Subject: Radio-controlled soccer car, new kit for next season

Hello,

We sell construction kits to families and school clubs from age 8. We'd like a wooden radio-controlled soccer car on mecanum wheels, which the buyer builds at the table. The wooden pieces must hold together without glue, with a screwdriver as the only tool. We plan 10,000 kits a year, and our works cost should stay under 40 euros a kit, packed.

The car has to gather a small ball of about 20 g, keep it while it drives in any direction and turns, and kick it away at 1 m/s or more. The ball comes with the kit. Top speed is 1.5 m/s. It plays for half an hour at an average draw of 5 W, from a single 3.7 V lithium cell, because that is what our warehouse may ship. It charges from any USB-C phone charger. A camera sends a 640 x 480 picture over Wi-Fi, and its view can be tilted by hand. Clubs also want a place at the front for a module of their own, which they can swap without tools.

The built car must fit our display case: 240 mm long, 180 mm wide and 110 mm high at most. Keep it under 600 g without the ball.

It runs indoors on hard floors. It will hit skirting boards and other cars at full speed, children will pick it up by its sides, and someone will lean a hand on the roof. Take 20 N for that. The toy safety standards EN 71-1 and ASTM F963 apply, including what they say on small parts.

Please tell us what you'd build, and where you see weak points.

Kind regards,
Product management, construction kits

## Design

### What the pitch asks of the car

I add up the mass first: four wheels at 55 g, hull, cab and pods 213 g, five gearmotors 52 g, kicker 12 g, controller 14 g, battery 28 g, camera 9 g. That is 548 g, or 5.4 N.

There is no suspension, so on an uneven floor the car can stand on two diagonal wheels. With a hand on the roof, one wheel then carries (20 + 5.4) / 2 = 12.7 N. This is the load case for everything in the wheels.

A 70 mm wheel needs 1.5 / (π × 0.07) × 60 = 409 rpm. Play takes 5 W × 0.5 h = 2.5 Wh.

### Choices that shape the layout

| Question | Chosen | Rejected, and why |
|---|---|---|
| Wheel motor | 12 x 10 mm metal gearmotor, 30:1 | Plastic hobby gearmotor: about 200 rpm gives 0.73 m/s |
| What carries the wheel | Long hub in a nylon sleeve | The motor's shaft: 12.7 N at 36.5 mm is 464 N mm, a couple of 52 N in a gearbox 9 mm long |
| Kick | Spring drawn by a slow cam | Solenoid: 53 mJ in about 10 ms is 5.3 W of work; at 10 to 20 % efficiency that is 7 to 14 A from the cell |
| Holding the ball | Steel ring, magnet in the ball | Driven rubber roller: a sixth motor and its driver, against the cost aim |
| Cutting the wood | Laser, one 2 mm sheet for all of it | Punching dies: their slots are fixed, but sheet thickness changes by batch |

Slots are 0.1 mm narrower than the sheet, as measured for each batch. That replaces glue, and wood joins wood without a tool.

### Two motors abreast, and a path for weight round them

The wheel motors lie across the car. Their gearbox faces are 33.5 mm from the centre line and their rear ends at 9.5 mm, which leaves a tunnel 15 mm wide for the kicker.

Each sleeve sits in two ribs, and its tube reaches to 5.2 mm from the wheel's middle plane. A roller can touch the floor about 10 mm outside that plane, 34.5 mm from the tube's root: 12.7 × 34.5 = 438 N mm. On a section of 11.2 / 8.9 mm (83 mm³) that is 5.3 MPa. Even trebled by the notch at the root, it is low for nylon, which yields at about 40 MPa when moist. The shaft only turns the hub.

Each motor gives 0.008 N m at 410 rpm and 0.017 N m at its current limit. A wheel carries 1.34 N, but it overhangs the sleeve, so the two ends of the bore together take 2.1 N. Friction there is 2.1 × 0.25 × 3.5 mm = 0.0018 N m. The rest, 0.0062 × 4 / 0.035 = 0.71 N, is left for rolling resistance and for at most 1.3 m/s² of acceleration.

### A wooden wheel with seven rollers

Seven ribs cross-slot into discs and rings. Two spiders on the hub's hexagon carry seven flat carriers, each with a roller at 45°.

A roller spans 2 × atan(15.6 × sin 45° / 27) = 44° of a 51.4° pitch, so the wheel trembles slightly at each change. An eighth roller would nearly close the gap, but adds ten pieces a wheel. I keep seven for cost.

The carriers bear the whole car in bending. With the contact near a roller's end, one ear takes 12.7 × 33.5 / 37 = 11.5 N. I estimate that an arm cut along the face grain holds 18 N, and one on the bias 7 N. So all carriers are cut with their arms along the grain.

### Catching and kicking

Eight fins form a funnel 80 mm wide at the mouth. The ball settles in the ring's 20 mm bore, 2 mm ahead of the cocked plunger.

The spring (0.6 mm wire, 12 coils, 0.26 N/mm) pushes with 2.9 N at rest and 6 N drawn back. Over 12 mm that stores 53 mJ. Without losses a 20 g ball would leave at √(2 × 0.053 / 0.02) = 2.3 m/s; I expect 1 to 2.

The cam rises 13.7 mm in 245°, or 3.2 mm per radian. Lifting takes 6 N × 3.2 mm = 0.019 N m, and friction at the tip 6 × 0.2 × 18.7 mm = 0.022 N m. With the plunger's own friction I reckon 0.05 N m, against 0.06 rated. After the rise a round rim holds the plunger back, and a microswitch tells the controller to stop there.

The 15 mm magnet is welded into a capsule in the ball's 37 mm disc. The disc doesn't fit the 31.7 mm small-parts cylinder, but if it were plywood and broke, the 21.6 mm capsule would, and a child could swallow it. So the disc is moulded in ABS, in one with half of the capsule. Its own slots are 2.4 mm wide and clear any sheet thinner than that. The slots in the ball's halves and in four clips, cut to its thickness, do the gripping; a small hole marks these clips.

### Modules, power and leads

Camera, controller and the clubs' blank shelf slide on plywood rails. Each is held by two springy arms, 26 x 2.3 mm, which bend 0.8 mm: strain 3 × 2.3 × 0.8 / (2 × 26²) = 0.4 %.

The 900 mAh cell holds 3.33 Wh. The peak of 3.6 A passes a 7 A latched plug. The wheel motors' leads run beside the tunnel, through the bulkheads and up through wells in the decks, to plugs on top of the controller. The camera's flat cable has a loop for the tilt.

### Who makes what

| Pieces | Material | Process, and what it asks |
|---|---|---|
| Hull, fins, plunger, cab, pods, blank shelf, wheel frames, ball but for its disc | plywood, 2 mm | Laser-cut; flat pieces, tabs and slots |
| 28 tyres | TPE | Moulded, 280,000 a year; the tread opens toward both ends, so the mould parts at the middle |
| 56 roller bushes, 56 axle caps | acetal | Moulded |
| 4 hubs, 1 cam | acetal | Moulded; no gate on a running face |
| 4 axle sleeves | PA6 | Moulded; one core keeps socket and bore in line |
| Cases, camera head, ball disc with half of the magnet capsule, the capsule's cap | ABS | Moulded, with draft |
| Ring, switch plate | steel DC01 | Stamped, zinc plated; the plate has two M2 threads |
| Kicker spring | spring steel | Coiled |
| Pads, washers, cushions | rubber, silicone, foam | Die-cut |
| Control board | FR4 | Four layers, reflowed; surface parts on top only |
| Motors, axles, follower pin, magnet, cell, camera module, switch, plugs, screws | – | Bought |

### From tunnel to ball: building and repair

1. Close plunger, spring, cam and switch between the tunnel's walls, and set the switch to its click.
2. Add ribs, bulkheads and motors with their sleeves, then hoods, sides and tail plate.
3. Fit nose plates, ring and fins, then main deck, battery case, frames and top deck.
4. Slide in battery and modules, plug in the leads, and close the roof.
5. Hang the pods, screw on the wheels, and build the ball.

A wheel comes off with one screw, and two screws free the battery's door. A wheel motor comes out only after both wheels on its side, the pod with its brackets, and the hull side.

### Check against the brief

- **Size:** met. 217 x 163.4 x 96 mm of the 240 x 180 x 110 allowed, over fin tips, tyres and wheel noses; the nominal width is 160.
- **Mass under 600 g:** not shown yet. The estimated 548 g leaves 9 %, without the leads, so a built car must be weighed; larger windows in the ribs can save more. My own aim of 490 g is missed by 12 %.
- **1.5 m/s:** open. At 3.7 V and rated load the motors give 410 rpm of the 409 needed, before losses in driver, fuse and leads; a nearly empty cell makes the car slower. I have to measure the load at full speed, and choose a faster gear if it comes near the rated one.
- **Half an hour:** to be tested. A new 700 mAh cell would hold 4 % more than the 2.5 Wh, and a draw of 5 / 3.7 = 1.35 A, nearly twice its capacity per hour, might cost that much. Aged, it would fall short. To hold 2.5 Wh when worn to 80 %, a cell needs 2.5 / 0.8 / 3.7 = 0.84 Ah, so the car has a 900 mAh cell, 30 mm wide. Worn, it has 0.9 / 0.84, or 7 %, to spare for the loss at that draw, so a worn cell is to be tested too.
- **Kick of 1 m/s:** to be tested.
- **Keeping the ball:** driving sideways asks about 0.15 N, and I estimate 0.23 N of hold; to be tested. In a full-speed spin, 0.02 kg × 11.8² × 0.113 m = 0.31 N outward would leave almost nothing of the 0.35 N pull, and unloaded wheels turn faster still. So the controller caps the voltage for turning at 29 %: a motor that makes 620 rpm unloaded at 3.7 V then reaches 620 × 4.2 / 3.7 × 0.29 = 204 rpm on a full cell, half of 409, and 0.31 / 4 = 0.08 N pulls outward. The car then turns more slowly; fast curves with the ball are to be tested, and so is gathering it with the funnel.
- **20 N on the roof:** to be tested. The roof bends at 20 × 42 / 4 / 31.7 = 6.6 MPa; the carriers decide.
- **Collisions and lifting by the sides:** to be tested.
- **No glue between wooden pieces:** none is used. Whether the slots still grip after knocks and dry winter air is to be tested; if not, they must be cut narrower.
- **Screwdriver only:** to be tested. Two M2 nuts on the plunger's switch would need a small spanner, so one plate with two M2 threads, which can't turn, lies inside the tunnel. The screws' heads are outside, where a screwdriver reaches them; wall, switch and plate are 2 + 5.8 + 2 = 9.8 mm thick, and the screws 10 mm long. Whether a child can push the axle caps on by hand is to be tested. The camera head is cemented, so I'd deliver it assembled.
- **One 3.7 V cell, USB-C, 640 x 480 camera with tilt, swappable front module:** cell and camera are met by the parts chosen, with 42° of tilt. The module slides out without tools, but the wear of the deck's plywood arms that hold it is to be tested. For any USB-C charger to work, the socket needs 5.1 kΩ from each CC pin to ground, which the circuit doesn't show yet.
- **EN 71-1 and ASTM F963:** to be tested, the capsule's weld first.
- **40 euros:** not costed. One sheet thickness, no tools for wood, seven rollers and no driven ball roller serve it. Before release I need quotes for bought parts, laser time and moulds.

Weak points that await your answer: 3.2 mm of ground clearance under the pods, little reserve in the kicker motor (a slower gear would add some), no wheel encoders, so the car drifts, and unsealed bearings that will collect dust.

No kit may be sold before the ball's moulded disc is tested.

design.py (build123d, millimetres) builds the pieces and their assembly, and ends with product, the parts list, where each made piece names the folder of its shop programs. Its other words: bodies: what moves as one, the first standing still; joins: how the copies of a body hold; joints: a tree, each at 0 in the pose drawn; holds_by: the pair that keeps a setting, or hand, or load; stops: copies that meet at the end of a range; followers: pushed along until they touch; rolls: how it runs on the floor; springs: their two ends; cables: drawn only; order: each copy with the way it comes from, and how far; show: about six seconds of the product at work; along: threaded on before the wire is fixed; beside: lies by the product; yearly: how many are made in a year; spec: the ratings, loads, sizes and flows of such a product; drives: what moves each axis; tools: tool points with their payload. Part 1 of 3:

FILE: design.py
"""Radio-controlled soccer car: a slotted plywood kit on four mecanum wheels, with a spring kicker and a camera.

The nose points to -x. Plywood pieces are drawn flat, in the two axes of the car that they lie along,
with the middle of the sheet at z = 0.
"""
from math import atan2, cos, degrees, hypot, isclose, radians, sin, sqrt, tan

from build123d import *


# Sheet and fits
PLY = 2
HALF = PLY / 2
PRESS = 0.1  # slots are this much narrower than what is pushed into them
GAUGE = PLY  # the batch of sheet as measured: the slots that grip a sheet follow it, tabs and seats don't
SLOT = GAUGE - PRESS
PLAY = 0.2
SLIDE = 0.3  # on each side of what runs on a cut face
SEAT = 0.05  # in a cemented seat, and round a shaft
DRAFT = 1
FINE_DRAFT = DRAFT / 2  # on journals, bores and long cores
FINE_LEAN = tan(radians(FINE_DRAFT))
WALL = 1.2  # of the moulded cases

# Wheels
AXLE_X, AXLE_Z, WHEEL_Y = 67.5, 35, 60
WHEELS = {"front left": (-1, -1, -14), "front right": (-1, 1, -2), "rear left": (1, -1, 21), "rear right": (1, 1, 8)}  # end, side, angle of the first roller
ROLLERS, ROLLER_ANGLE, ROLLER_CIRCLE = 7, 45, 27
PITCH = 360 / ROLLERS
TYRE_R, TYRE_END_R, TYRE_LENGTH, TYRE_BORE = AXLE_Z - ROLLER_CIRCLE, 6, 31.2, 8.4
TREADS, TREAD_BAND, TREAD_FLOOR_R, TREAD_WIDTHS = 10, 3, 6.4, (1.0, 2.6)
BUSH_D, BUSH_FLANGE, BUSH_LENGTH, BUSH_WALL, BUSH_STRETCH = 10, 1.5, 5, 1, 0.3
PIN_D, AXLE_LENGTH, KNURL_LENGTH, FOLLOWER_LENGTH = 2, 40, 2.5, 14
CAP_D, CAP_HEIGHT, CAP_SHANK = 4.6, 1.5, 3.7
EAR_SPAN, EAR_WIDTH, EAR_FOOT = 35, 8.6, 12.5
TYRE_GAP = 0.8  # under a tyre's middle band, so that a loaded roller runs clear of its carrier
DRUM_R = ROLLER_CIRCLE - TYRE_R - TYRE_GAP - PLY  # to the underside of the roller carriers
TONGUE_WIDTH, TONGUE_SPAN, CARRIER_PAD, CARRIER_TAB = 5.5, 48, (9.5, 13.5), 6
DISC_Z, TIE_Z, SPIDER_Z = 19, 13, 4  # from the wheel's middle plane
OUTER_DISC_R, INNER_DISC_R, TIE_R, EYE_R = 23.5, 21, 12, 5.5
SPOKE_SPAN, SPOKE_LAP_R, SPOKE_TAB, SPOKE_NOSE, SPOKE_SHOULDER = (6.5, 17.3), 9, (11, 16.2), 21.7, 1.5
LOBE_R, TOOTH_R, RELIEF_R, RELIEF_SIZE = 14.6, 11.3, 18.7, (1.5, 8)
HUB_D, HUB_FLATS, HUB_COLLAR_D, HUB_COLLAR, HUB_PILOT = 7, 5.8, 8.5, 1.2, 2.35
HUB_LEAD = (2.5, 10)  # the length and angle of its bore's lead-in
HUB_GATE_R = 3.75  # a flat on its collar keeps the gate's stub clear of the sleeve
SLEEVE_SIZE, SLEEVE_CORNER, SLEEVE_ROOT_D, SLEEVE_TAPER, SLEEVE_EYE = (14.6, 12.6), 1, 11.2, 2, 12.4
HUB_SCREW_D, HUB_SCREW_LENGTH, CRUSH_R, CRUSH_LENGTH = 2.9, 9.5, 0.5, 4

# Seats and bores mate with the N20 gear motor: 12 x 10 gearbox, 3 mm D shaft
MOTOR_WIDE, MOTOR_FLAT, GEARBOX_LENGTH, MOTOR_LENGTH = 12, 10, 9, 24
MOTOR_BOSS_D, MOTOR_BOSS, SHAFT_D, SHAFT_FLAT, SHAFT_LENGTH = 4, 0.7, 3, 2.5, 10
TERMINAL_AT, TERMINAL_LENGTH, TERMINAL_SLOT = 4.2, 1.5, (19, 5)

# Middles of the level plates
FLOOR_Z, STRIP_Z, MAIN_Z, RAIL_Z, DECK_Z, ROOF_Z = 10, 45.5, 55.5, 73, 79.5, 95

# Hull
TUNNEL_Y, INNER_Y, MIDDLE_Y, OUTER_Y = RIB_Y = (8.5, 17, 25.5, 34.5)
SIDE_Y = OUTER_Y + PLY
MOTOR_Y, SLEEVE_Y = OUTER_Y - HALF, OUTER_Y + HALF  # the faces of a gearbox and of the socket round it
HUB_Y, HUB_SHOULDER_Y = MOTOR_Y + MOTOR_BOSS + SLIDE, WHEEL_Y - SPIDER_Z - HALF
HUB_FLOOR = MOTOR_Y + SHAFT_LENGTH + 0.5 - HUB_Y  # the depth of its bore
HULL_HALF, SIDE_END = 39, 85
NOSE_X = -99.5
HULL_FRONT, HULL_REAR = NOSE_X + 2 * PLY, 86
HULL_BOTTOM, HULL_TOP, TUNNEL_TOP = FLOOR_Z + HALF, MAIN_Z - HALF, 48
FLOOR_TABS = [(-90, -82), (-40, -32), (32, 40), (72, 80)]
MAIN_TAB, TAIL_TAB = (26, 34), (20, 34)
BULKHEAD_X, BULKHEAD_LAP, BULKHEAD_TAB = 47, 32, (36, 50)
WIRE_Y, WIRE_Z, WIRE_WELL = (TUNNEL_Y + INNER_Y) / 2, 42, (-2, 13)
TALL_CREST = [(84, STRIP_Z - HALF), (76, 52.7), (63, 52.7)]
LOW_CREST = [(84, STRIP_Z - HALF), (80, 48.2), (67, 48.2)]
HOOD_ANGLE, HOOD_AT = 40, (72.3, 41.7)  # a point of its middle plane, over the motor
HOOD_FOOT, HOOD_LAP, OUTER_LAP, HOOD_HEAD = -9, 3, 8.5, 27.3  # up the slope
HOOD_VENT = ((5.8, 7.6), (TUNNEL_Y + HALF, 27.3))
HOOD_STEPS = [(8.7, 6.5), (10.5, 11.3), (17, 17.4)]  # the notch for the lower bay: where each step starts, and its half width
STRIP_END = -86

# Ball cradle
PLATE_HALF, PLATE_BOTTOM, PLATE_TOP = 40.3, 4.5, 50.2
PLATE_CREST = [(PLATE_HALF, STRIP_Z + HALF), (37.6, PLATE_TOP), (15.5, PLATE_TOP), (5.1, 46.2), (0, 46.2)]
RING_Z, RING_D, RING_BORE, RING_THICK, RING_LIP = 18, 33, 20, PLY, 0.8
FIN_PITCH = 12.5
FIN_Z = [STRIP_Z - k * FIN_PITCH for k in range(4)]
FIN = [(NOSE_X, 16), (-101, 16), (-112, 31.5), (-114.7, 40), (-114.7, 56), (-112.3, 56.5), (NOSE_X, PLATE_HALF)]
FIN_NECK, FIN_GRIP, FIN_LAP = 30, 25, -104  # where the cross slots meet
LUG_X, LUG_Z, LUG_CHAMFER = -108, (15.5, 38.2), 2.2
KEY_Z, KEY_WIDTH, KEY_SLIT, KEY_BARB, KEY_TIP = (FIN_Z[1] + FIN_Z[2]) / 2, 5.4, 1.6, 0.35, 19.6
KEY_ROOT = 37.8  # the slit runs into the key's head, so that the prongs don't break

# Kicker
PLUNGER_FRONT, PLUNGER_REAR, CHEEK_Y, STROKE = -104.5, 1, 4, 12
TUNNEL_ROOF_Z, TUNNEL_TABS, CENTRE_TAB = 27, [(-90, -82), (-62, -54)], (-93, -85)
PLUNGER_BOTTOM, PLUNGER_TOP = HULL_BOTTOM + SLIDE, TUNNEL_ROOF_Z - HALF - SLIDE
GUIDE_HALF = TUNNEL_Y - HALF - SLIDE
PLUNGER_SHELF_Z, PLUNGER_SHELF_TAB, PLUNGER_GUIDE, PLUNGER_WEB_END = 20, (-101, -96), (-78, -70), -60
PLUNGER_SOLE_TABS, PLUNGER_FACE_X, PLUNGER_FACE_TAB, PLUNGER_FOOT = [(-95, -87), (-72, -64)], -98.5, (14.7, 17.5), 1.5
CAM_X, CAM_Z, CAM_BASE_R, CAM_THICK, CAM_STEP = -20, 31.5, 5, 3, 1.5
CAM_HUB_D, CAM_JOURNAL_D, CAM_CORE_D = 7, 5.5, 1.7
CAM_FLOOR = SHAFT_LENGTH + SLIDE - (TUNNEL_Y + HALF - CAM_THICK / 2)  # of its bore, from the face toward the motor
CAM_IDLE, CAM_RISE = 20, 245  # degrees; over the rest of the turn the cam holds the plunger back
OVERRUN = 1.7  # the follower rests this far off the cam, which is more than a kick squeezes the pad
FOLLOWER_X, FOLLOWER_WALL = CAM_X + CAM_BASE_R + OVERRUN + PIN_D / 2, 1.8
PAD_SIZE, PAD_CORNER = (10, 6, 3), 0.5
SHOULDER_X = -BULKHEAD_X + HALF + PAD_SIZE[2]
SPRING_Z, SPRING_D, SPRING_WIRE, SPRING_COILS, SPRING_FREE, SPRING_FITTED = RING_Z, 8, 0.6, 12, 38, 27
SPRING_TONGUE, TAIL_GUIDE, TAIL_KEY = 7.2, (-9, -2), (-7.5, -3.5)  # the tongues meet before a finger can push the plunger into the switch
PLUNGER_TRAVEL = SPRING_FITTED - 2 * SPRING_TONGUE
SEAT_X = PLUNGER_REAR + SPRING_FITTED
SEAT_TAB = (SEAT_X + 2, SEAT_X + 10)
POST_X = (FOLLOWER_X - PIN_D / 2 - FOLLOWER_WALL, FOLLOWER_X + 6.2)

# The holes mate with the D2F subminiature switch that tells when the plunger is cocked
SENSOR_BODY, SENSOR_HOLE_PITCH, SENSOR_HOLE_D, SENSOR_TERMINAL = (6.5, 5.8, 12.8), 6.5, 2.2, (3.5, 5.08)
LEVER_SIZE, LEVER_KNUCKLE_R, LEVER_FREE, LEVER_SWING = (0.3, 3.6, 12.5), 0.8, 15, 17
SENSOR_HOLES = [(SENSOR_BODY[0] - 1.5, way * SENSOR_HOLE_PITCH / 2) for way in (-1, 1)]
SENSOR_TRIP, SENSOR_SCATTER = 6.8, 1.5  # its operating position, from the holes to the lever's tip
SENSOR_OVERTRAVEL = 0.4  # the cocked plunger presses the lever this far past the click
COCKED_X = POST_X[1] + STROKE + SENSOR_TRIP - SENSOR_OVERTRAVEL - SENSOR_HOLES[0][0]  # the switch's face
COCKED_Y, COCKED_Z = SENSOR_BODY[1] / 2 + HALF - TUNNEL_Y, 33.5
LEVER_AT = SENSOR_BODY[2] / 2 - 1
SWITCH_PLATE, SWITCH_THREAD_D, SWITCH_THREAD_PITCH = (5, 12), 2, 0.4  # M2, drawn plain at the outer diameter

# Cab
FRAME_Y, CAB_Y = (22, 29), (22, 30.5)
FRAME_NOSE = [(-56, DECK_Z - HALF), (-66.5, 68.3), (-66.3, 57.3)]
FRAME_TAIL = [(54.5, DECK_Z - HALF), (51.3, 74.5), (67.5, 60.8), (67.8, 57.5)]
FRAME_TAB, FRAME_FOOT_TAB, MAIN_END = (43.2, 48.7), (36, 44), 50.4
BRACE_AT, BRACE_ANGLE, BRACE_TAB, BRACE_SPAN = (54.5, 68.4), 43, (-4.1, 4.1), (-12, 5)
RAIL_GAP, RAIL_END, LOWER_RAIL_END = 8.5, 55.5, 60
NECK_HALF, NECK_LEAD = RAIL_GAP - PLAY, (1.5, 0.6)  # of what runs between the rails, and the chamfers that lead it in
CATCH_X, LOWER_CATCH_X, CATCH_ARM, CATCH_SLIT = 43, -49.5, (26, 2.3), 1.5
CATCH_BARB, CATCH_LAND, CATCH_ENTRY, CATCH_HOLD = 0.8, 1.4, 25, 60  # the barb's grip, its flat, and the angles of its flanks
LEDGE_X, LEDGE_Y, GUSSET_X, GUSSET_LAP = 38, 41, 28, 33
GUSSET_EDGE = [(33.5, DECK_Z - HALF), (55.5, 60)]
BRACKET_X, BRACKET_LAP = 23, 36
BRACKET_CREST = [(35.5, 88.6), (38.3, 88.2), (42, 84.2), (47, 84.1), (50.4, 82.3)]
DECK_EDGE = [(-56, 28.5), (-52.5, 33), (-43, 33.5), (-37, 37.5), (-26.5, 40.7), (-BRACKET_X, 39.8), (-BRACKET_X, 42.5), (-1, 46), (10, 49.5),
             (BRACKET_X, 50), (BRACKET_X, 42), (30.5, 40.4), (42.6, 33), (54, 32.6), (57.5, 29.6)]
DECK_WELL = [(-3, 10), (3, 17)]  # the opening for the leads: where each step starts, and its half width
CAB_FOOT, ROOF_SPAN, CAB_TABS = (-39.5, 41), (-15, 32.5), [(-18, -10), (12, 20)]
ROOF_PITCH = 12.4
ROOF_FINGERS = [(-6.3 + k * ROOF_PITCH, -0.3 + k * ROOF_PITCH) for k in range(3)]
ROOF_TABS = [(ROOF_SPAN[0], -7), *[(0.7 + k * ROOF_PITCH, 6.3 + k * ROOF_PITCH) for k in range(2)], (26, ROOF_SPAN[1])]

# Side pods
POD_X, POD_LAP, POD_SHELF_Z, POD_SHELF_END, POD_SHELF_Y = BRACKET_X + PLY, 54, (14, 50.5), 30, 66
POD_END = [(LEDGE_Y, 6.5), (LEDGE_Y, 73.5), (49.5, 73.5), (66.5, 53.5), (66.5, 6), (64.5, 3.5), (59.5, 3.2), (56, 6.5)]
POD_WALL_Y, POD_TAB = 63, (6, 16)
POD_WINDOW, STRUT_TAB = ((4, 19), (42, 58)), (52, 58)
SLOPE_AT, SLOPE_ANGLE, SLOPE_SPAN, SLOPE_TAB = (55.8, 61), 50, (-10.5, 12), (-6.3, 6.3)
HANGER_Y, HANGER_END, HANGER_Z, HANGER_LAP = 44.5, 32, (57.5, 74.5), 66

# Blank shelf in the lower bay
SHELF_Z, SHELF_SPAN, SHELF_HALF, SHELF_RIB_Y, SHELF_TAB = 62.5, (-66, -45), 15.3, 5.2, (-58.5, -48.3)
SHELF_NOSE = [(-64.3, SHELF_Z - HALF), (-68, 58.8), (-68, 53), (-65, 49.7)]
SLIDER_FRONT, SLIDER_HALF, SHELF_LEG = -61, 11, (-58.5, -53)

# Moulded modules: x is from a case's middle
FOOT_HALF, CASE_CORNER, CASE_EDGE = 10.3, 2.5, 0.8
SCREW_CLEAR, SCREW_PILOT, SCREW_LENGTH, BOSS_D = 2.4, 1.8, 6.5, 4.5

# Camera
CAMERA_X, CAMERA_Z, CAMERA_SIZE, CAMERA_FOOT = -41, 77, (33, 31, 8), (-15, 8)
CAMERA_SCREWS = [(x, y) for x in (-13.4, 13.4) for y in (-12.5, 12.5)]
VENT_D, VENT_PITCH, VENT_ROWS, VENT_COLUMNS = 1.1, 2.8, 9, 9
PIVOT_X, PIVOT_Z, PIVOT_D, PIVOT_HEAD_D, PIVOT_RECESS_D = -63, 82.7, 2, 3.4, 5.2
HEAD_HALF, HEAD_SPAN, HEAD_CHIN, HEAD_SIDE = 5.4, (-4.5, 7.5), 3.5, 2  # heights are from the pivot
HEAD_DEPTH, HEAD_PIVOT, LID_THICK, LID_HEEL = 6.4, 3, 2.2, 0.9  # from the lid's seam
HEAD_RANGE = (-14, 28)
WASHER_D, WASHER_THICK, WASHER_Y = 4.2, 1.2, 4.7
YOKE_Y, YOKE_R = (HEAD_HALF + PLAY, 9.4), 3.7
LENS_UP, LENS_D, IMAGER_SIZE, HEAD_SEAM = 3, 5.5, 6.2, (0.3, 0.15)
FLEX_WIDTH, FLEX_THICK = 6, 0.2  # the image sensor's flat cable
CAMERA_BOARD = (29.5, 20.2, 4)
CAMERA_LEAD_Y, AERIAL_Y, CAMERA_LEAD_Z = -7.5, 6, 81.3

CONTROL_X, CONTROL_Z, CONTROL_SIZE, CONTROL_FOOT = 35.5, 74.5, (51, 39, 10), (-15, 13)
BOARD_Z, BOARD_SIZE, BOARD_CORNER = CONTROL_Z + 2.7, (47.5, 35, 1), 1.5
BOARD_TOP = BOARD_Z + BOARD_SIZE[2]
BOARD_HOLES = [(x, y) for x in (-20.2, 5.7) for y in (-14.3, 14.3)]
CUP_D, CUP_FLOOR, KEY_LUG_Y, KEY_LUG_DROP = 6.8, 1, (10, 15), 2.4
BRIDGE_X, BRIDGE_Y, COOLING_SLOT, COOLING_PITCH = -11.5, 10.2, (1.2, 8), 3
SOCKET_HEIGHT, SOCKET_DEPTH, SOCKET_ENDS, PLUG_POLES, PLUG_OUT = 6, 4.5, 3.9, 2, 2  # JST PH, top entry
WHEEL_ROW_X, WHEEL_ROW_PITCH, SECOND_ROW_X = 0, 8.4, 9.3
SOCKETS = {**{name: (WHEEL_ROW_X, (k - 1.5) * WHEEL_ROW_PITCH, 2) for k, name in enumerate(("front left", "rear left", "rear right", "front right"))},
           "camera": (SECOND_ROW_X, -6.4, 3), "kicker": (SECOND_ROW_X, 5.5, 4)}  # x, y and poles
POWER_MOUTH, POWER_Y, POWER_SIZE, POWER_POLES = 24.8, 1.5, (9.9, 12.65, 4.4), 3  # Molex Micro-Fit 3.0, under the board
POWER_PLUG, POWER_PLUG_OUT = (14, 9.85, 3.4), 7
SWITCH_Y, SWITCH_OPENING = 10.8, 9.6
USB_Y, USB_OPENING = -11, 12.6  # takes the grip of a USB-C plug, 12.35 x 6.5

# Battery: an 803040 cell, 42 long with its protection circuit
BATTERY_SIZE, BATTERY_PLAY = (42, 30, 8), 0.5  # the play is on each side; twice that above, where the pouch swells
CUSHION_SIZE, CUSHION_CORNER, CUSHION_GAP = (14, 6, 2), 1, 1.5
POCKET_LENGTH = BATTERY_SIZE[0] + 2 * CUSHION_GAP
POCKET_MOUTH = (BATTERY_SIZE[1] + 2 * BATTERY_PLAY + 2 * POCKET_LENGTH * FINE_LEAN, BATTERY_SIZE[2] + 2 * BATTERY_PLAY + 2 * POCKET_LENGTH * FINE_LEAN)
POCKET_UP = WALL + POCKET_MOUTH[1] / 2  # its middle, above the deck
DOOR_X, DOOR_THICK, DOOR_LIP, DOOR_SCREWS, DOOR_BOSS = 60, 1.5, 1, [(side * 18, 7) for side in (-1, 1)], 7.5
KEEL_SIZE, STAY_Y, STAY_THICK, STAY_LENGTH, BATTERY_LEAD_Y, BATTERY_LEAD_D = (2.4, 14), 13, 1.5, 24, 10, 1.5

# Ball
BALL_R, BALL_AT, BALL_TURN, BALL_TILT = 18.5, (-125.3, 17.3), 8, 19
FACET_AT, FACET_REACH, FACET_CORNER = 14.2, (8.1, 8.8), 2  # from the ball's centre; a facet's reach toward the rings and toward their crossings
FACET_LEAN = degrees(atan2(1, sqrt(2)))  # between a facet's axis and the rings' planes
DISC_LAP, CLIP_LAP, CLIP_FOOT, CLIP_HALF = 14.5, 15, 11.5, 5.8
DISC_SLOT = PLY + 2 * PLAY  # the disc is moulded, so its slots clear the thickest sheet
CLIP_MARK, CLIP_MARK_D = (3.4, 13), 1
MAGNET_D = 15  # it holds the seated ball with 0.35 N, 0.23 N sideways; strafing asks 0.15 N
CAPSULE_BORE, CAPSULE_NECK_D, CAPSULE_FLANGE_D, CAPSULE_STEP = MAGNET_D + SLIDE, 18.6, 21.6, 0.8
DIRECTOR_HEIGHT, DIRECTOR_ANGLE = 0.3, 90  # the ridge that melts in the capsule's weld


# Sketch features

def sheet(middle):
    """The two faces of a sheet."""
    return middle - HALF, middle + HALF


def grip(middle, width=GAUGE):
    """The two sides of a slot that grips what is pushed into it."""
    return middle - (width - PRESS) / 2, middle + (width - PRESS) / 2


def about(half):
    return -half, half


def pair(span):
    return [span, (-span[1], -span[0])]


def outline(*points, mode=Mode.ADD):
    Polygon(*points, align=None, mode=mode)


def tab(xs, ys, mode=Mode.ADD):
    outline((xs[0], ys[0]), (xs[1], ys[0]), (xs[1], ys[1]), (xs[0], ys[1]), mode=mode)


def notch(xs, ys):
    tab(xs, ys, Mode.SUBTRACT)


def mortise(xs, ys):
    """A closed slot that grips a tab of these sizes all round."""
    notch(*(grip((a + b) / 2, GAUGE if isclose(abs(b - a), PLY) else abs(b - a)) for a, b in (xs, ys)))


def window(xs, ys, radius=2):
    with Locations((sum(xs) / 2, sum(ys) / 2)):
        RectangleRounded(abs(xs[1] - xs[0]), abs(ys[1] - ys[0]), radius, mode=Mode.SUBTRACT)


def hole(x, y, diameter):
    with Locations((x, y)):
        Circle(diameter / 2, mode=Mode.SUBTRACT)


def polar(radius, angle):
    return radius * cos(radians(angle)), radius * sin(radians(angle))


def on_hood(up, out=0, end=1):
    """The point (x, z) so far up the hood's slope and so far out from its middle plane; end is -1 at the nose."""
    run, rise = polar(1, HOOD_ANGLE)
    return end * (HOOD_AT[0] - up * run + out * rise), HOOD_AT[1] + up * rise + out * run


def hood_at_x(x, out=0):
    return x, on_hood(0, out)[1] + (on_hood(0, out)[0] - abs(x)) * tan(radians(HOOD_ANGLE))


def hood_at_z(z, out=0, end=1):
    return end * (on_hood(0, out)[0] - (z - on_hood(0, out)[1]) / tan(radians(HOOD_ANGLE))), z


def hood_seat(end):
    """The edge that lies on the hood's top corner and runs level to above the main deck's end."""
    x, z = on_hood(HOOD_HEAD, HALF, end)
    return [(x, z), (end * MAIN_END, z)]


def catch_flanks(rise):
    """How far a barb reaches from its middle toward the root and toward the tip, so far below its flat."""
    return [CATCH_LAND / 2 + rise / tan(radians(angle)) for angle in (CATCH_HOLD, CATCH_ENTRY)]


def rail_catch(x):
    """A springy arm in a rail's edge, rooted toward the car's middle; what slides on the rail climbs its barb's long flank and is held by the steep one."""
    way, (length, width), top = (1 if x > 0 else -1), CATCH_ARM, NECK_HALF - CATCH_BARB
    hold, entry = catch_flanks(RAIL_GAP - top)
    root, tip = x - way * length, x + way * entry
    for y in (RAIL_GAP - CATCH_SLIT, RAIL_GAP + width):
        window((root, tip + way * CATCH_SLIT), (y, y + CATCH_SLIT), 0.7)
    notch((tip, tip + way * CATCH_SLIT), (RAIL_GAP - CATCH_SLIT / 2, RAIL_GAP + width + CATCH_SLIT / 2))
    outline(*[(x - way * hold, RAIL_GAP), (x - way * CATCH_LAND / 2, top), (x + way * CATCH_LAND / 2, top), (tip, RAIL_GAP)][::way])


def neck_reliefs(x, nose, mode):
    """On what runs between the rails: a recess for each barb at x, and a chamfer on each corner of the end that goes in first."""
    way, (hold, entry) = (1 if x > nose else -1), catch_flanks(CATCH_BARB)
    for side in about(1):
        tab((x - way * (hold + 0.1), x + way * (entry + PLAY)), (side * (NECK_HALF - CATCH_BARB - 0.1), side * NECK_HALF), mode)
        outline(*[(nose, side * NECK_HALF), (nose, side * (NECK_HALF - NECK_LEAD[1])), (nose + way * NECK_LEAD[0], side * NECK_HALF)][::way * side], mode=mode)


def d_section(play=0):
    """The section of the gearmotor's flatted shaft, or of a bore for it."""
    with BuildSketch() as section:
        Circle((SHAFT_D + play) / 2)
        notch(about(SHAFT_D), (SHAFT_FLAT - SHAFT_D / 2 + play / 2, SHAFT_D))
    return section.sketch


def crush_ribs():
    """Three ribs in the depth of such a bore: they take up its play, and a thumb can still push the shaft home."""
    with BuildSketch() as ribs:
        with Locations((0, SHAFT_FLAT - SHAFT_D / 2 - PRESS + CRUSH_R), *[polar(SHAFT_D / 2 - PRESS + CRUSH_R, angle) for angle in (-30, -150)]):
            Circle(CRUSH_R)
    return ribs.sketch


def can_section(interference=0):
    """The section of the motor's can."""
    with BuildSketch() as section:
        Circle((MOTOR_WIDE - interference) / 2)
        Rectangle(MOTOR_WIDE, MOTOR_FLAT - interference, mode=Mode.INTERSECT)
    return section.sketch


def journal_d(y):
    """The diameter of a wheel hub's drafted journal, so far from the car's middle."""
    return HUB_D + 2 * (HUB_SHOULDER_Y - y) * FINE_LEAN


def motor_frames():
    """The two wheel motors' places on a rib, with x up the hood's slope."""
    return [Pos(end * AXLE_X, AXLE_Z) * Rot(0, 0, 90 + end * (90 - HOOD_ANGLE)) for end in about(1)]


# Hull

def make_floor():
    """One half; its wing carries the pod."""
    with BuildPart() as floor:
        with BuildSketch():
            tab((HULL_FRONT, HULL_REAR), (0, HULL_HALF))
            with Locations((0, (POD_SHELF_Y + OUTER_Y) / 2)):
                RectangleRounded(2 * POD_SHELF_END, POD_SHELF_Y - OUTER_Y, 2)
            for y in RIB_Y:
                for xs in FLOOR_TABS:
                    mortise(xs, sheet(y))
            for x in about(POD_X):
                notch(grip(x), (POD_LAP, POD_SHELF_Y))
            window(about(POD_WINDOW[0][1]), POD_WINDOW[1])
        extrude(amount=HALF, both=True)
    return floor.part


def rib_blank(crest, top, lap=HOOD_LAP):
    """What all lengthwise ribs share: a crest hooked over each hood, floor tabs, bulkhead slots and the tail tab."""
    for end, tip in ((-1, HULL_FRONT), (1, HULL_REAR)):
        outline((0, HULL_BOTTOM), (tip, HULL_BOTTOM), (tip, STRIP_Z - HALF), *[(end * x, z) for x, z in crest],
                hood_at_x(end * crest[-1][0]), hood_at_z(top, 0, end), (0, top))
        outline(*[on_hood(up, out, end) for up, out in zip((lap, lap, HOOD_HEAD, HOOD_HEAD), grip(0) + grip(0)[::-1])], mode=Mode.SUBTRACT)
        notch(grip(end * BULKHEAD_X), (BULKHEAD_LAP, top))
    for xs in FLOOR_TABS:
        tab(xs, sheet(FLOOR_Z))
    tab((HULL_REAR, HULL_REAR + PLY), TAIL_TAB)


def rib_lug(key_slot):
    """The lug that passes through the front plates and takes two fins and the key."""
    low, high = LUG_Z
    outline((HULL_FRONT, low), (LUG_X + LUG_CHAMFER, low), (LUG_X, low + LUG_CHAMFER), (LUG_X, high - LUG_CHAMFER), (LUG_X + LUG_CHAMFER, high), (HULL_FRONT, high))
    for z in FIN_Z[1:3]:
        notch((LUG_X, FIN_LAP), grip(z))
    notch((NOSE_X - PLY, NOSE_X), (KEY_Z - key_slot / 2, KEY_Z + key_slot / 2))


def motor_windows():
    """They lighten a rib under the wheel motors."""
    for xs in pair((52, 82)):
        window(xs, (14.5, 23), 3)


def rib_cradles():
    """The kicker motor's seat, deck tabs, a cable notch and windows."""
    for xs in pair(MAIN_TAB):
        tab(xs, sheet(MAIN_Z))
    notch(grip(CAM_X, MOTOR_FLAT), grip(CAM_Z, MOTOR_WIDE))
    notch((WIRE_WELL[0] - 2, WIRE_WELL[0] + 8), (TUNNEL_TOP - 1, HULL_TOP))
    window((-10, 42), (15, 43), 4)
    window((-42, -30), (15, 50), 4)
    window((10, 42), (35, 50), 4)
    motor_windows()


def make_tunnel_rib():
    with BuildPart() as rib:
        with BuildSketch():
            rib_blank(LOW_CREST, TUNNEL_TOP)
            for xs in TUNNEL_TABS:
                mortise(xs, sheet(TUNNEL_ROOF_Z))
            mortise(SEAT_TAB, sheet(SPRING_Z))
            hole(CAM_X, CAM_Z, CAM_JOURNAL_D + SLIDE)
            # The keys of the plunger's tail run in this slot, which keeps the cam from lifting it
            window((TAIL_KEY[0] - OVERRUN - 0.5, TAIL_KEY[1] + PLUNGER_TRAVEL + 1), (SPRING_Z - HALF - SLIDE - PLAY, SPRING_Z + HALF + PLAY), 0.5)
            with Locations((COCKED_X, COCKED_Z)), Locations(*SENSOR_HOLES):  # each switch is set in these slots to its own click
                SlotCenterToCenter(2 * SENSOR_SCATTER, SENSOR_HOLE_D, mode=Mode.SUBTRACT)
            with Locations(*motor_frames()), Locations((TERMINAL_SLOT[0] / 2 - MOTOR_WIDE / 2 - 1, 0)):  # for the wheel motors' terminals and leads
                SlotOverall(*TERMINAL_SLOT, mode=Mode.SUBTRACT)
            for xs, zs in (((-42, -14), (15, 24)), ((20, 42), (24, 44)), ((52, 82), (15, 25))):
                window(xs, zs, 4)
        extrude(amount=HALF, both=True)
    return rib.part


def make_inner_rib():
    with BuildPart() as rib:
        with BuildSketch():
            rib_blank(LOW_CREST, HULL_TOP)
            rib_cradles()
            with Locations(*motor_frames()):  # seats for the wheel motors' cans
                add(can_section(PRESS), mode=Mode.SUBTRACT)
        extrude(amount=HALF, both=True)
    return rib.part


def make_middle_rib():
    with BuildPart() as rib:
        with BuildSketch():
            rib_blank(TALL_CREST, HULL_TOP)
            rib_lug(KEY_WIDTH)
            rib_cradles()
            with Locations(*motor_frames()):  # each seat takes a gearbox between the two tongues of its sleeve
                Rectangle(SLEEVE_SIZE[0] - 2 * (SLEEVE_Y - MIDDLE_Y - HALF) * FINE_LEAN - PRESS, MOTOR_FLAT - PRESS, mode=Mode.SUBTRACT)
        extrude(amount=HALF, both=True)
    return rib.part


def make_outer_rib():
    with BuildPart() as rib:
        with BuildSketch():
            rib_blank(TALL_CREST, HULL_TOP, OUTER_LAP)
            rib_lug(KEY_WIDTH + 2 * KEY_BARB)
            with Locations(*motor_frames()):  # the sleeves' seats
                RectangleRounded(*(size - PRESS for size in SLEEVE_SIZE), SLEEVE_CORNER - PRESS / 2, mode=Mode.SUBTRACT)
            window((-42, 42), (15, 49), 4)
            motor_windows()
        extrude(amount=HALF, both=True)
    return rib.part


def make_centre_rib():
    with BuildPart() as rib:
        with BuildSketch():
            foot, back = TUNNEL_ROOF_Z + HALF, STRIP_Z - 1.5
            toe = on_hood(HOOD_FOOT - 1, HALF, -1)
            outline((HULL_FRONT, foot), (HULL_FRONT, STRIP_Z + HALF), (STRIP_END, STRIP_Z + HALF), (STRIP_END, back), hood_at_z(back, HALF, -1), toe, (toe[0], foot))
            tab(CENTRE_TAB, sheet(TUNNEL_ROOF_Z))
        extrude(amount=HALF, both=True)
    return rib.part


def make_bulkhead():
    """Combs down over all eight ribs."""
    with BuildPart() as bulkhead:
        with BuildSketch():
            tab((0, OUTER_Y + HALF), (HULL_BOTTOM, HULL_TOP))
            tab(sheet(SIDE_Y), BULKHEAD_TAB)
            notch((0, TUNNEL_Y), (HULL_BOTTOM, TUNNEL_ROOF_Z - HALF))
            notch((0, INNER_Y - HALF), (TUNNEL_TOP, HULL_TOP))
            for y in RIB_Y[:3]:
                notch(grip(y), (HULL_BOTTOM, BULKHEAD_LAP))
            notch((grip(OUTER_Y)[0], SIDE_Y), (HULL_BOTTOM, BULKHEAD_LAP))
            window((WIRE_Y - 3, WIRE_Y + 3), (WIRE_Z - 4, WIRE_Z + 3.5), 1)  # a motor's plug passes
            mirror(about=Plane.YZ)
        extrude(amount=HALF, both=True)
    return bulkhead.part


def make_hull_side():
    """Shuts the wheel motors and their sleeves in."""
    with BuildPart() as side:
        with BuildSketch():
            outline((0, HULL_BOTTOM), (SIDE_END, HULL_BOTTOM), hood_at_x(SIDE_END, -HALF), hood_at_z(HULL_TOP, -HALF), (0, HULL_TOP))
            hole(AXLE_X, AXLE_Z, SLEEVE_ROOT_D + PLAY)
            mortise(sheet(BULKHEAD_X), BULKHEAD_TAB)
            for z in POD_SHELF_Z:
                mortise(POD_TAB, sheet(z))
            mirror(about=Plane.YZ)
            window(about(POD_X - 3), (18.5, 46), 4)
        extrude(amount=HALF, both=True)
    return side.part


def make_hood():
    """x runs up the slope. The same piece serves nose and tail."""
    with BuildPart() as hood:
        with BuildSketch():
            tab((HOOD_FOOT, HOOD_HEAD), (0, HULL_HALF))
            for y in RIB_Y:
                notch((HOOD_FOOT, OUTER_LAP if y == OUTER_Y else HOOD_LAP), grip(y))
            for start, half in HOOD_STEPS:
                notch((start, HOOD_HEAD), (0, half))
            notch(*HOOD_VENT)
            mirror(about=Plane.XZ)
        extrude(amount=HALF, both=True)
    return hood.part


def make_tail_plate():
    with BuildPart() as plate:
        with BuildSketch():
            with Locations((0, (FLOOR_Z + STRIP_Z) / 2 - HALF)):
                RectangleRounded(2 * HULL_HALF, STRIP_Z - FLOOR_Z, 3)
            for y in RIB_Y:
                for ys in pair(sheet(y)):
                    mortise(ys, TAIL_TAB)
        extrude(amount=HALF, both=True)
    return plate.part


def ledge():
    """The ledge that runs out past the cab's frames and carries a gusset at each end."""
    with Locations((0, (LEDGE_Y + FRAME_Y[0] - HALF) / 2)):
        RectangleRounded(2 * LEDGE_X, LEDGE_Y - FRAME_Y[0] + HALF, 1)
    tab(about(LEDGE_X), (FRAME_Y[0] - HALF, SIDE_Y))


def make_main_deck():
    """Its front edges are the rails of the lower bay; the battery's case stands on its rear."""
    with BuildPart() as deck:
        with BuildSketch():
            tab(about(MAIN_END), (0, grip(SIDE_Y)[0]))
            tab((-LOWER_RAIL_END, DOOR_X + 2 * PLY), (0, HOOD_STEPS[-1][1] - PLAY))
            ledge()
            notch((-LOWER_RAIL_END, SHELF_SPAN[1]), (0, RAIL_GAP))
            rail_catch(LOWER_CATCH_X)
            notch(WIRE_WELL, (0, INNER_Y - HALF))
            for xs in pair((GUSSET_X, GUSSET_LAP)):
                mortise(xs, sheet(SIDE_Y))
            for x in about(BRACKET_X):
                notch(grip(x), (SIDE_Y + HALF, LEDGE_Y))
            for y in (INNER_Y, MIDDLE_Y):
                for xs in pair(MAIN_TAB):
                    mortise(xs, sheet(y))
            for y in FRAME_Y:
                for xs in pair(FRAME_FOOT_TAB):
                    mortise(xs, sheet(y))
            mirror(about=Plane.XZ)
            mortise((DOOR_X - KEEL_SIZE[0], DOOR_X), about(KEEL_SIZE[1] / 2))
            for xs, half in (((-19, -6), 12), ((20, 52), 10)):
                window(xs, about(half))
        extrude(amount=HALF, both=True)
    return deck.part


# Ball cradle

def plate_blank(fin_notch, eye):
    """What the front plate and its backing share."""
    outline((0, PLATE_BOTTOM), (PLATE_HALF, PLATE_BOTTOM), *PLATE_CREST)
    for y in (MIDDLE_Y, OUTER_Y):
        mortise(sheet(y), LUG_Z)
    for z in (FIN_Z[0], FIN_Z[3]):
        notch((fin_notch, PLATE_HALF), grip(z))
    mirror(about=Plane.YZ)
    hole(0, RING_Z, eye)


def make_front_plate():
    """Its eye overlaps the ring's rim and holds it against the ribs."""
    with BuildPart() as plate:
        with BuildSketch():
            plate_blank(FIN_NECK, RING_D - 2 * RING_LIP)
        extrude(amount=HALF, both=True)
    return plate.part


def make_backing_plate():
    with BuildPart() as plate:
        with BuildSketch():
            plate_blank(FIN_GRIP, RING_D + PLAY)
        extrude(amount=HALF, both=True)
    return plate.part


def make_outer_fin():
    """Slides on from the side, over both plates; its strip runs behind them to the middle of the car."""
    with BuildPart() as fin:
        with BuildSketch():
            outline(*FIN)
            tab((NOSE_X, HULL_FRONT), (FIN_GRIP, PLATE_HALF))
            tab((HULL_FRONT, STRIP_END), (HALF, HULL_HALF))
            tab((NOSE_X, NOSE_X + HALF), (FIN[0][1], FIN_NECK))
            notch(grip(NOSE_X + HALF), (0, FIN_NECK))
        extrude(amount=HALF, both=True)
    return fin.part


def make_middle_fin():
    with BuildPart() as fin:
        with BuildSketch():
            outline(*FIN)
            for y in (MIDDLE_Y, OUTER_Y):
                notch((FIN_LAP, NOSE_X), grip(y))
        extrude(amount=HALF, both=True)
    return fin.part


def make_fork_key():
    """Its two prongs spring together through the lugs, and their barbs catch behind the inner one."""
    with BuildPart() as key:
        with BuildSketch():
            neck, catch, edge = OUTER_Y + HALF, MIDDLE_Y - HALF - SLIDE, (KEY_WIDTH - 0.1) / 2
            outline((PLATE_HALF, 0), (PLATE_HALF, FIN_PITCH / 2 - HALF - PLAY), (neck, FIN_PITCH / 2 - HALF - PLAY), (neck, edge), (catch, edge),
                    (catch, edge + KEY_BARB), (KEY_TIP, edge - 0.4), (KEY_TIP, 0))
            mirror(about=Plane.XZ)
            window((KEY_TIP - KEY_SLIT, KEY_ROOT), about(KEY_SLIT / 2), KEY_SLIT / 2 - 0.1)
        extrude(amount=HALF, both=True)
    return key.part


def make_ring():
    with BuildPart() as ring:
        with BuildSketch():
            Circle(RING_D / 2)
            hole(0, 0, RING_BORE)
        extrude(amount=RING_THICK)
    return ring.part


# Kicker

def make_plunger_cheek():
    with BuildPart() as cheek:
        with BuildSketch():
            outline((PLUNGER_FRONT, PLUNGER_BOTTOM), (PLUNGER_REAR, PLUNGER_BOTTOM), (PLUNGER_REAR, PLUNGER_TOP), (PLUNGER_FRONT + 2, PLUNGER_TOP), (PLUNGER_FRONT, PLUNGER_TOP - 1.5))
            shoulder, (post, heel) = PLUNGER_TOP + PAD_SIZE[1], POST_X
            outline((SHOULDER_X, PLUNGER_TOP), (SHOULDER_X + 7, PLUNGER_TOP), (SHOULDER_X + 4, shoulder), (SHOULDER_X, shoulder))  # meets the stop pad
            # The post carries the follower pin, and its heel presses the switch
            outline((post, PLUNGER_TOP), (heel, PLUNGER_TOP), (heel, CAM_Z), (heel - 3, CAM_Z + 3.5), (post, CAM_Z + 3.5))
            hole(FOLLOWER_X, CAM_Z, PIN_D - PRESS)
            for xs in (PLUNGER_SHELF_TAB, PLUNGER_GUIDE):
                mortise(xs, sheet(PLUNGER_SHELF_Z))
            for xs in PLUNGER_SOLE_TABS:
                notch(grip(sum(xs) / 2, xs[1] - xs[0]), (PLUNGER_BOTTOM, PLUNGER_BOTTOM + PLY))
            mortise(sheet(PLUNGER_FACE_X), PLUNGER_FACE_TAB)
            mortise(TAIL_GUIDE, sheet(SPRING_Z))
        extrude(amount=HALF, both=True)
    return cheek.part


def make_plunger_shelf():
    """Its rear tabs stand out and guide the plunger between the tunnel ribs."""
    with BuildPart() as shelf:
        with BuildSketch():
            tab((PLUNGER_FRONT, PLUNGER_WEB_END), about(CHEEK_Y - HALF))
            tab(PLUNGER_SHELF_TAB, about(CHEEK_Y + HALF))
            tab(PLUNGER_GUIDE, about(GUIDE_HALF))
        extrude(amount=HALF, both=True)
    return shelf.part


def make_plunger_sole():
    with BuildPart() as sole:
        with BuildSketch():
            tab((PLUNGER_FRONT, PLUNGER_WEB_END), about(CHEEK_Y - HALF))
            for xs in PLUNGER_SOLE_TABS:
                tab(xs, about(CHEEK_Y + HALF))
            mortise(sheet(PLUNGER_FACE_X), about(PLUNGER_FOOT))
        extrude(amount=HALF, both=True)
    return sole.part


def make_plunger_face():
    with BuildPart() as face:
        with BuildSketch():
            tab(about(CHEEK_Y - HALF), (PLUNGER_BOTTOM + PLY, PLUNGER_SHELF_Z - HALF))
            tab(about(CHEEK_Y + HALF), PLUNGER_FACE_TAB)
            tab(about(PLUNGER_FOOT), (PLUNGER_BOTTOM, PLUNGER_BOTTOM + PLY))
        extrude(amount=HALF, both=True)
    return face.part


def spring_tongue(root, tip):
    """A tongue that enters the spring's end."""
    half, lead = CHEEK_Y - HALF, 1 if tip > root else -1
    outline((root, -half), (tip - lead, -half), (tip, 0.6 - half), (tip, half - 0.6), (tip - lead, half), (root, half))


def make_plunger_tail():
    """Its shoulders run between the tunnel ribs and its keys in their slots; its tongue enters the spring."""
    with BuildPart() as tail:
        with BuildSketch():
            spring_tongue(TAIL_GUIDE[0], PLUNGER_REAR + SPRING_TONGUE)
            tab(TAIL_GUIDE, about(GUIDE_HALF))
            tab(TAIL_KEY, about(TUNNEL_Y + HALF))
        extrude(amount=HALF, both=True)
    return tail.part


def make_spring_seat():
    with BuildPart() as seat:
        with BuildSketch():
            tab((SEAT_X, SEAT_TAB[1] + 2), about(TUNNEL_Y - HALF))
            tab(SEAT_TAB, about(TUNNEL_Y + HALF))
            spring_tongue(SEAT_X, SEAT_X - SPRING_TONGUE)
        extrude(amount=HALF, both=True)
    return seat.part


def make_tunnel_roof():
    with BuildPart() as roof:
        with BuildSketch():
            tab((HULL_FRONT, -BULKHEAD_X - HALF), about(TUNNEL_Y - HALF))
            for xs in TUNNEL_TABS:
                tab(xs, about(TUNNEL_Y + HALF))
            mortise(CENTRE_TAB, sheet(0))
        extrude(amount=HALF, both=True)
    return roof.part


def make_kicker_spring():
    with BuildPart() as spring:
        with BuildSketch():
            Circle(SPRING_D / 2)
            hole(0, 0, SPRING_D - 2 * SPRING_WIRE)
        extrude(amount=SPRING_FITTED)
    return spring.part


def make_stop_pad():
    """Self-adhesive rubber."""
    with BuildPart() as pad:
        with BuildSketch():
            RectangleRounded(*PAD_SIZE[:2], PAD_CORNER)
        extrude(amount=PAD_SIZE[2])
    return pad.part

def make_switch_plate():
    """Lies on the switch inside the tunnel; it takes both screws, so it can't turn."""
    with BuildPart() as plate:
        with BuildSketch():
            RectangleRounded(*SWITCH_PLATE, 1)
            for _, up in SENSOR_HOLES:
                hole(0, up, SWITCH_THREAD_D)
        extrude(amount=RING_THICK)
    return plate.part


def make_cam():
    """A snail: it draws the plunger back, holds it on a round rim while the motor stands, and lets it go at the step.
    Its journals lie in the tunnel ribs, which hold it on the axis while the motor is pushed in."""
    tip_r = CAM_BASE_R + OVERRUN + STROKE
    rise = [polar(CAM_BASE_R + (tip_r - CAM_BASE_R) * k / 24, -CAM_IDLE - CAM_RISE * k / 24) for k in range(25)]
    tip, heel = ((sqrt(radius**2 - CAM_STEP**2), CAM_STEP) for radius in (tip_r, CAM_BASE_R))
    with BuildPart() as cam:
        with BuildSketch():
            with BuildLine():
                Spline(*rise)
                RadiusArc(rise[-1], tip, tip_r)
                Line(tip, heel)
                RadiusArc(heel, rise[0], CAM_BASE_R)
            make_face()
        extrude(amount=CAM_THICK)
        for way, end in ((-1, TUNNEL_Y + HALF - MOTOR_BOSS - SLIDE), (1, TUNNEL_Y + HALF)):
            with BuildSketch(Plane.XY.offset(CAM_THICK / 2 + way * CAM_THICK / 2)):
                Circle(CAM_HUB_D / 2)
            extrude(amount=way * (GUIDE_HALF - CAM_THICK / 2), taper=DRAFT)
            with BuildSketch(Plane.XY.offset(CAM_THICK / 2 + way * GUIDE_HALF)):
                Circle(CAM_JOURNAL_D / 2)
            extrude(amount=way * (end - GUIDE_HALF))
        chamfer([cam.edges().sort_by(Axis.Z)[end] for end in (0, -1)], 0.3)
        extrude(Pos(0, 0, CAM_FLOOR) * d_section(SEAT), amount=-SHAFT_LENGTH, mode=Mode.SUBTRACT)
        chamfer(cam.faces().sort_by(Axis.Z)[0].inner_wires()[0].edges(), 0.4)
        extrude(Pos(0, 0, CAM_FLOOR) * crush_ribs(), amount=-CRUSH_LENGTH - 1)
        with BuildSketch(Plane.XY.offset(CAM_FLOOR)):
            Circle(CAM_CORE_D / 2)
        extrude(amount=CAM_THICK / 2 + TUNNEL_Y - HALF - CAM_FLOOR, taper=FINE_DRAFT, mode=Mode.SUBTRACT)
    return cam.part


# Cab

def make_cab_frame():
    with BuildPart() as frame:
        with BuildSketch():
            foot = MAIN_Z + HALF
            outline(*FRAME_NOSE, hood_at_x(-61.3, HALF), *hood_seat(-1), (-MAIN_END, foot), (MAIN_END, foot), *hood_seat(1)[::-1], hood_at_x(61.3, HALF), *FRAME_TAIL[::-1])
            for xs in pair(FRAME_TAB):
                tab(xs, sheet(DECK_Z))
            for xs in pair(FRAME_FOOT_TAB):
                tab(xs, sheet(MAIN_Z))
            mortise(about(LEDGE_X), sheet(RAIL_Z))
            window(about(20), (59.5, 69), 3)
            for end in about(1):
                with Locations((end * BRACE_AT[0], BRACE_AT[1])):
                    Rectangle(BRACE_TAB[1] - BRACE_TAB[0] - PRESS, SLOT, rotation=-end * BRACE_ANGLE, mode=Mode.SUBTRACT)
        extrude(amount=HALF, both=True)
    return frame.part


def make_frame_brace():
    with BuildPart() as brace:
        with BuildSketch():
            gap = (FRAME_Y[1] - FRAME_Y[0]) / 2
            tab(BRACE_SPAN, about(gap - HALF))
            tab(BRACE_TAB, about(gap + HALF))
        extrude(amount=HALF, both=True)
    return brace.part


def make_upper_rail():
    """Camera and controller slide on its inner edge."""
    with BuildPart() as rail:
        with BuildSketch():
            tab(about(RAIL_END), (RAIL_GAP, FRAME_Y[0] - HALF))
            ledge()
            notch(WIRE_WELL, (RAIL_GAP, INNER_Y - HALF))
            for end in about(1):
                notch(grip(end * BRACKET_X), (BRACKET_LAP, LEDGE_Y))
                notch((end * GUSSET_LAP, end * LEDGE_X), grip(SIDE_Y))
                rail_catch(end * CATCH_X)
        extrude(amount=HALF, both=True)
    return rail.part


def make_gusset():
    with BuildPart() as gusset:
        with BuildSketch():
            outline((GUSSET_X, HULL_TOP), (GUSSET_X, DECK_Z - HALF), *GUSSET_EDGE, hood_at_x(GUSSET_EDGE[-1][0], HALF), *hood_seat(1), (MAIN_END, HULL_TOP))
            notch((GUSSET_X, GUSSET_LAP), grip(RAIL_Z))
            notch((GUSSET_LAP, LEDGE_X), sheet(MAIN_Z))
        extrude(amount=HALF, both=True)
    return gusset.part


def make_top_deck():
    with BuildPart() as deck:
        with BuildSketch():
            front, rear = DECK_EDGE[0][0], DECK_EDGE[-1][0]
            outline((front, 0), *DECK_EDGE, (rear, 0))
            notch((front, CAMERA_X + CAMERA_SIZE[0] / 2 + SLIDE), (0, CAMERA_SIZE[1] / 2 + SLIDE))
            for start, half in (*DECK_WELL, (CONTROL_X - CONTROL_SIZE[0] / 2 - SLIDE, CONTROL_SIZE[1] / 2 + SLIDE)):
                notch((start, rear), (0, half))
            for x in about(BRACKET_X):
                notch(grip(x), (BRACKET_LAP, POD_LAP))
            for y in FRAME_Y:
                for xs in pair(FRAME_TAB):
                    mortise(xs, sheet(y))
            for y in CAB_Y:
                for xs in CAB_TABS:
                    mortise(xs, sheet(y))
            mirror(about=Plane.XZ)
        extrude(amount=HALF, both=True)
    return deck.part


def cab_blank():
    outline((CAB_FOOT[0], DECK_Z + HALF), (CAB_FOOT[1], DECK_Z + HALF), (ROOF_SPAN[1], ROOF_Z + HALF), (ROOF_SPAN[0], ROOF_Z + HALF))
    for xs in CAB_TABS:
        tab(xs, sheet(DECK_Z))


def make_cab_wall():
    with BuildPart() as wall:
        with BuildSketch():
            cab_blank()
            for before, after in zip(ROOF_TABS, ROOF_TABS[1:]):
                notch((before[1], after[0]), sheet(ROOF_Z))
        extrude(amount=HALF, both=True)
    return wall.part


def make_cab_side():
    with BuildPart() as side:
        with BuildSketch():
            cab_blank()
            for a, b in ROOF_FINGERS:
                notch(grip((a + b) / 2, b - a), sheet(ROOF_Z))
        extrude(amount=HALF, both=True)
    return side.part


def make_roof():
    with BuildPart() as roof:
        with BuildSketch():
            tab(ROOF_SPAN, (0, CAB_Y[1] - HALF))
            for xs in ROOF_FINGERS:
                tab(xs, sheet(CAB_Y[1]))
            for xs in ROOF_TABS:
                notch(xs, grip(CAB_Y[0]))
            mirror(about=Plane.XZ)
        extrude(amount=HALF, both=True)
    return roof.part


def make_bracket():
    """Slides on over the top deck and both ledges, and ties them together."""
    with BuildPart() as bracket:
        with BuildSketch():
            inner, leg, outer, foot = CAB_Y[1] + HALF, SIDE_Y + HALF, HANGER_Y - HALF, POD_SHELF_Z[1] + HALF
            outline((inner, MAIN_Z + HALF), (leg, MAIN_Z + HALF), (leg, foot), (outer, foot), (outer, HANGER_Z[1]), (BRACKET_CREST[-1][0], HANGER_Z[1]),
                    *BRACKET_CREST[::-1], (inner, BRACKET_CREST[0][1]))
            for z in (RAIL_Z, DECK_Z):
                notch((inner, BRACKET_LAP), grip(z))
        extrude(amount=HALF, both=True)
    return bracket.part


# Side pods

def make_pod_end():
    with BuildPart() as end:
        with BuildSketch():
            outline(*POD_END)
            for z in (FLOOR_Z, *POD_SHELF_Z):
                notch((LEDGE_Y, POD_LAP), grip(z))
            notch(grip(HANGER_Y), (HANGER_LAP, HANGER_Z[1]))
            with Locations(SLOPE_AT):
                Rectangle(SLOPE_TAB[1] - SLOPE_TAB[0] - PRESS, SLOT, rotation=-SLOPE_ANGLE, mode=Mode.SUBTRACT)
        extrude(amount=HALF, both=True)
    return end.part


def make_pod_slope():
    with BuildPart() as slope:
        with BuildSketch():
            tab(about(POD_X - HALF), SLOPE_SPAN)
            tab(about(POD_X + HALF), SLOPE_TAB)
        extrude(amount=HALF, both=True)
    return slope.part


def pod_shelf_blank():
    with Locations((0, (SIDE_Y + HALF + POD_SHELF_Y) / 2)):
        RectangleRounded(2 * POD_SHELF_END, POD_SHELF_Y - SIDE_Y - HALF, 2)
    for x in about(POD_X):
        notch(grip(x), (POD_LAP, POD_SHELF_Y))
    for xs in pair(POD_TAB):
        tab(xs, sheet(SIDE_Y))
    mortise(sheet(0), STRUT_TAB)
    for xs in pair(POD_WINDOW[0]):
        window(xs, POD_WINDOW[1])


def make_pod_shelf():
    with BuildPart() as shelf:
        with BuildSketch():
            pod_shelf_blank()
        extrude(amount=HALF, both=True)
    return shelf.part


def make_pod_sill():
    with BuildPart() as sill:
        with BuildSketch():
            pod_shelf_blank()
            for xs in pair(POD_TAB):
                mortise(xs, sheet(POD_WALL_Y))
        extrude(amount=HALF, both=True)
    return sill.part


def make_pod_wall():
    with BuildPart() as wall:
        with BuildSketch():
            tab(about(POD_X - HALF), (POD_SHELF_Z[0] + HALF, POD_SHELF_Z[1] - HALF))
            for xs in pair(POD_TAB):
                tab(xs, sheet(POD_SHELF_Z[0]))
        extrude(amount=HALF, both=True)
    return wall.part


def make_pod_strut():
    """Backs the wall, where a hand takes hold of the car."""
    with BuildPart() as strut:
        with BuildSketch():
            sill, shelf = POD_SHELF_Z
            tab((STRUT_TAB[0] - PLY, POD_WALL_Y - HALF), (sill + HALF, shelf - HALF))
            tab(STRUT_TAB, (sill - HALF, shelf + HALF))
        extrude(amount=HALF, both=True)
    return strut.part


def make_pod_hanger():
    """Hooks over both pod ends and lies under the brackets."""
    with BuildPart() as hanger:
        with BuildSketch():
            low, high = HANGER_Z
            outline((0, low), (HANGER_END - 4, low), (HANGER_END, low + 5), (HANGER_END, high - 2), (HANGER_END - 4, high), (0, high))
            notch(grip(POD_X), (low, HANGER_LAP))
            mirror(about=Plane.YZ)
        extrude(amount=HALF, both=True)
    return hanger.part


# Blank shelf

def make_shelf_top():
    with BuildPart() as top:
        with BuildSketch():
            with Locations((sum(SHELF_SPAN) / 2, 0)):
                RectangleRounded(SHELF_SPAN[1] - SHELF_SPAN[0], 2 * SHELF_HALF, 3)
            for y in about(SHELF_RIB_Y):
                mortise(SHELF_TAB, sheet(y))
        extrude(amount=HALF, both=True)
    return top.part


def make_shelf_rib():
    with BuildPart() as rib:
        with BuildSketch():
            outline(*SHELF_NOSE, (SHELF_SPAN[1], SHELF_NOSE[-1][1]), (SHELF_SPAN[1], SHELF_Z - HALF))
            tab(SHELF_TAB, sheet(SHELF_Z))
            for xs in ((SLIDER_FRONT, SHELF_LEG[0]), (SHELF_LEG[1], SHELF_SPAN[1])):  # leaves a leg that passes through the sliders
                notch(xs, (SHELF_NOSE[-1][1], MAIN_Z + 3 * HALF))
        extrude(amount=HALF, both=True)
    return rib.part


def slider_blank(half):
    tab((SLIDER_FRONT, SHELF_SPAN[1]), about(half))
    for y in about(SHELF_RIB_Y):
        mortise(SHELF_LEG, sheet(y))


def make_shelf_slider():
    """One lies over the rails and one under them."""
    with BuildPart() as slider:
        with BuildSketch():
            slider_blank(SLIDER_HALF)
        extrude(amount=HALF, both=True)
    return slider.part


def make_shelf_spacer():
    """Runs between the rails."""
    with BuildPart() as spacer:
        with BuildSketch():
            slider_blank(NECK_HALF)
            neck_reliefs(LOWER_CATCH_X, SHELF_SPAN[1], Mode.SUBTRACT)
        extrude(amount=HALF, both=True)
    return spacer.part


# Wheel: z is the axle and points outward; spokes lie midway between rollers

def spoke_slots(inner, outer):
    with PolarLocations((inner + outer) / 2, ROLLERS, PITCH / 2):
        Rectangle(outer - inner, SLOT, mode=Mode.SUBTRACT)


def relief_slots():
    """They make a T of each spoke's slot, and leave two cheeks that grip the spoke."""
    with PolarLocations(RELIEF_R - RELIEF_SIZE[0] / 2, ROLLERS, PITCH / 2):
        Rectangle(*RELIEF_SIZE, mode=Mode.SUBTRACT)


def make_outer_disc():
    with BuildPart() as disc:
        with BuildSketch() as face:
            Circle(OUTER_DISC_R)
            Circle(TOOTH_R, mode=Mode.SUBTRACT)
            with PolarLocations(0, ROLLERS, PITCH / 2):
                outline(polar(TOOTH_R - 1, -24), polar(LOBE_R, -18), polar(LOBE_R, 18), polar(TOOTH_R - 1, 24), mode=Mode.SUBTRACT)
            fillet([v for v in face.vertices() if abs(hypot(v.X, v.Y) - LOBE_R) < 0.01], 1.8)
            spoke_slots(TOOTH_R, RELIEF_R)
            relief_slots()
        extrude(amount=HALF, both=True)
    return disc.part


def make_inner_disc():
    with BuildPart() as disc:
        with BuildSketch():
            Circle(INNER_DISC_R)
            hole(0, 0, SLEEVE_EYE)
            spoke_slots(SPOKE_TAB[0] + PRESS / 2, SPOKE_TAB[1] - PRESS / 2)
        extrude(amount=HALF, both=True)
    return disc.part


def make_tie_ring():
    with BuildPart() as ring:
        with BuildSketch():
            Circle(TIE_R)
            hole(0, 0, 2 * EYE_R)
            spoke_slots(SPOKE_LAP_R, TIE_R)
        extrude(amount=HALF, both=True)
    return ring.part


def make_hub_ring():
    """Ties the spokes round the axle sleeve."""
    with BuildPart() as ring:
        with BuildSketch():
            Circle(TIE_R)
            hole(0, 0, SLEEVE_EYE)
            spoke_slots(SPOKE_LAP_R, TIE_R)
        extrude(amount=HALF, both=True)
    return ring.part


def make_spider():
    """Seven-sided, with a tab on each side for a roller carrier; two of them sit on the hub's hexagon."""
    with BuildPart() as spider:
        with BuildSketch():
            RegularPolygon(DRUM_R, ROLLERS, major_radius=False, rotation=PITCH / 2)
            with PolarLocations(DRUM_R, ROLLERS):
                Rectangle(2 * PLY, CARRIER_TAB)
            RegularPolygon((HUB_FLATS - PRESS) / 2, 6, major_radius=False, mode=Mode.SUBTRACT)
            spoke_slots(SPOKE_LAP_R, DRUM_R + 2 * PLY)
        extrude(amount=HALF, both=True)
    return spider.part
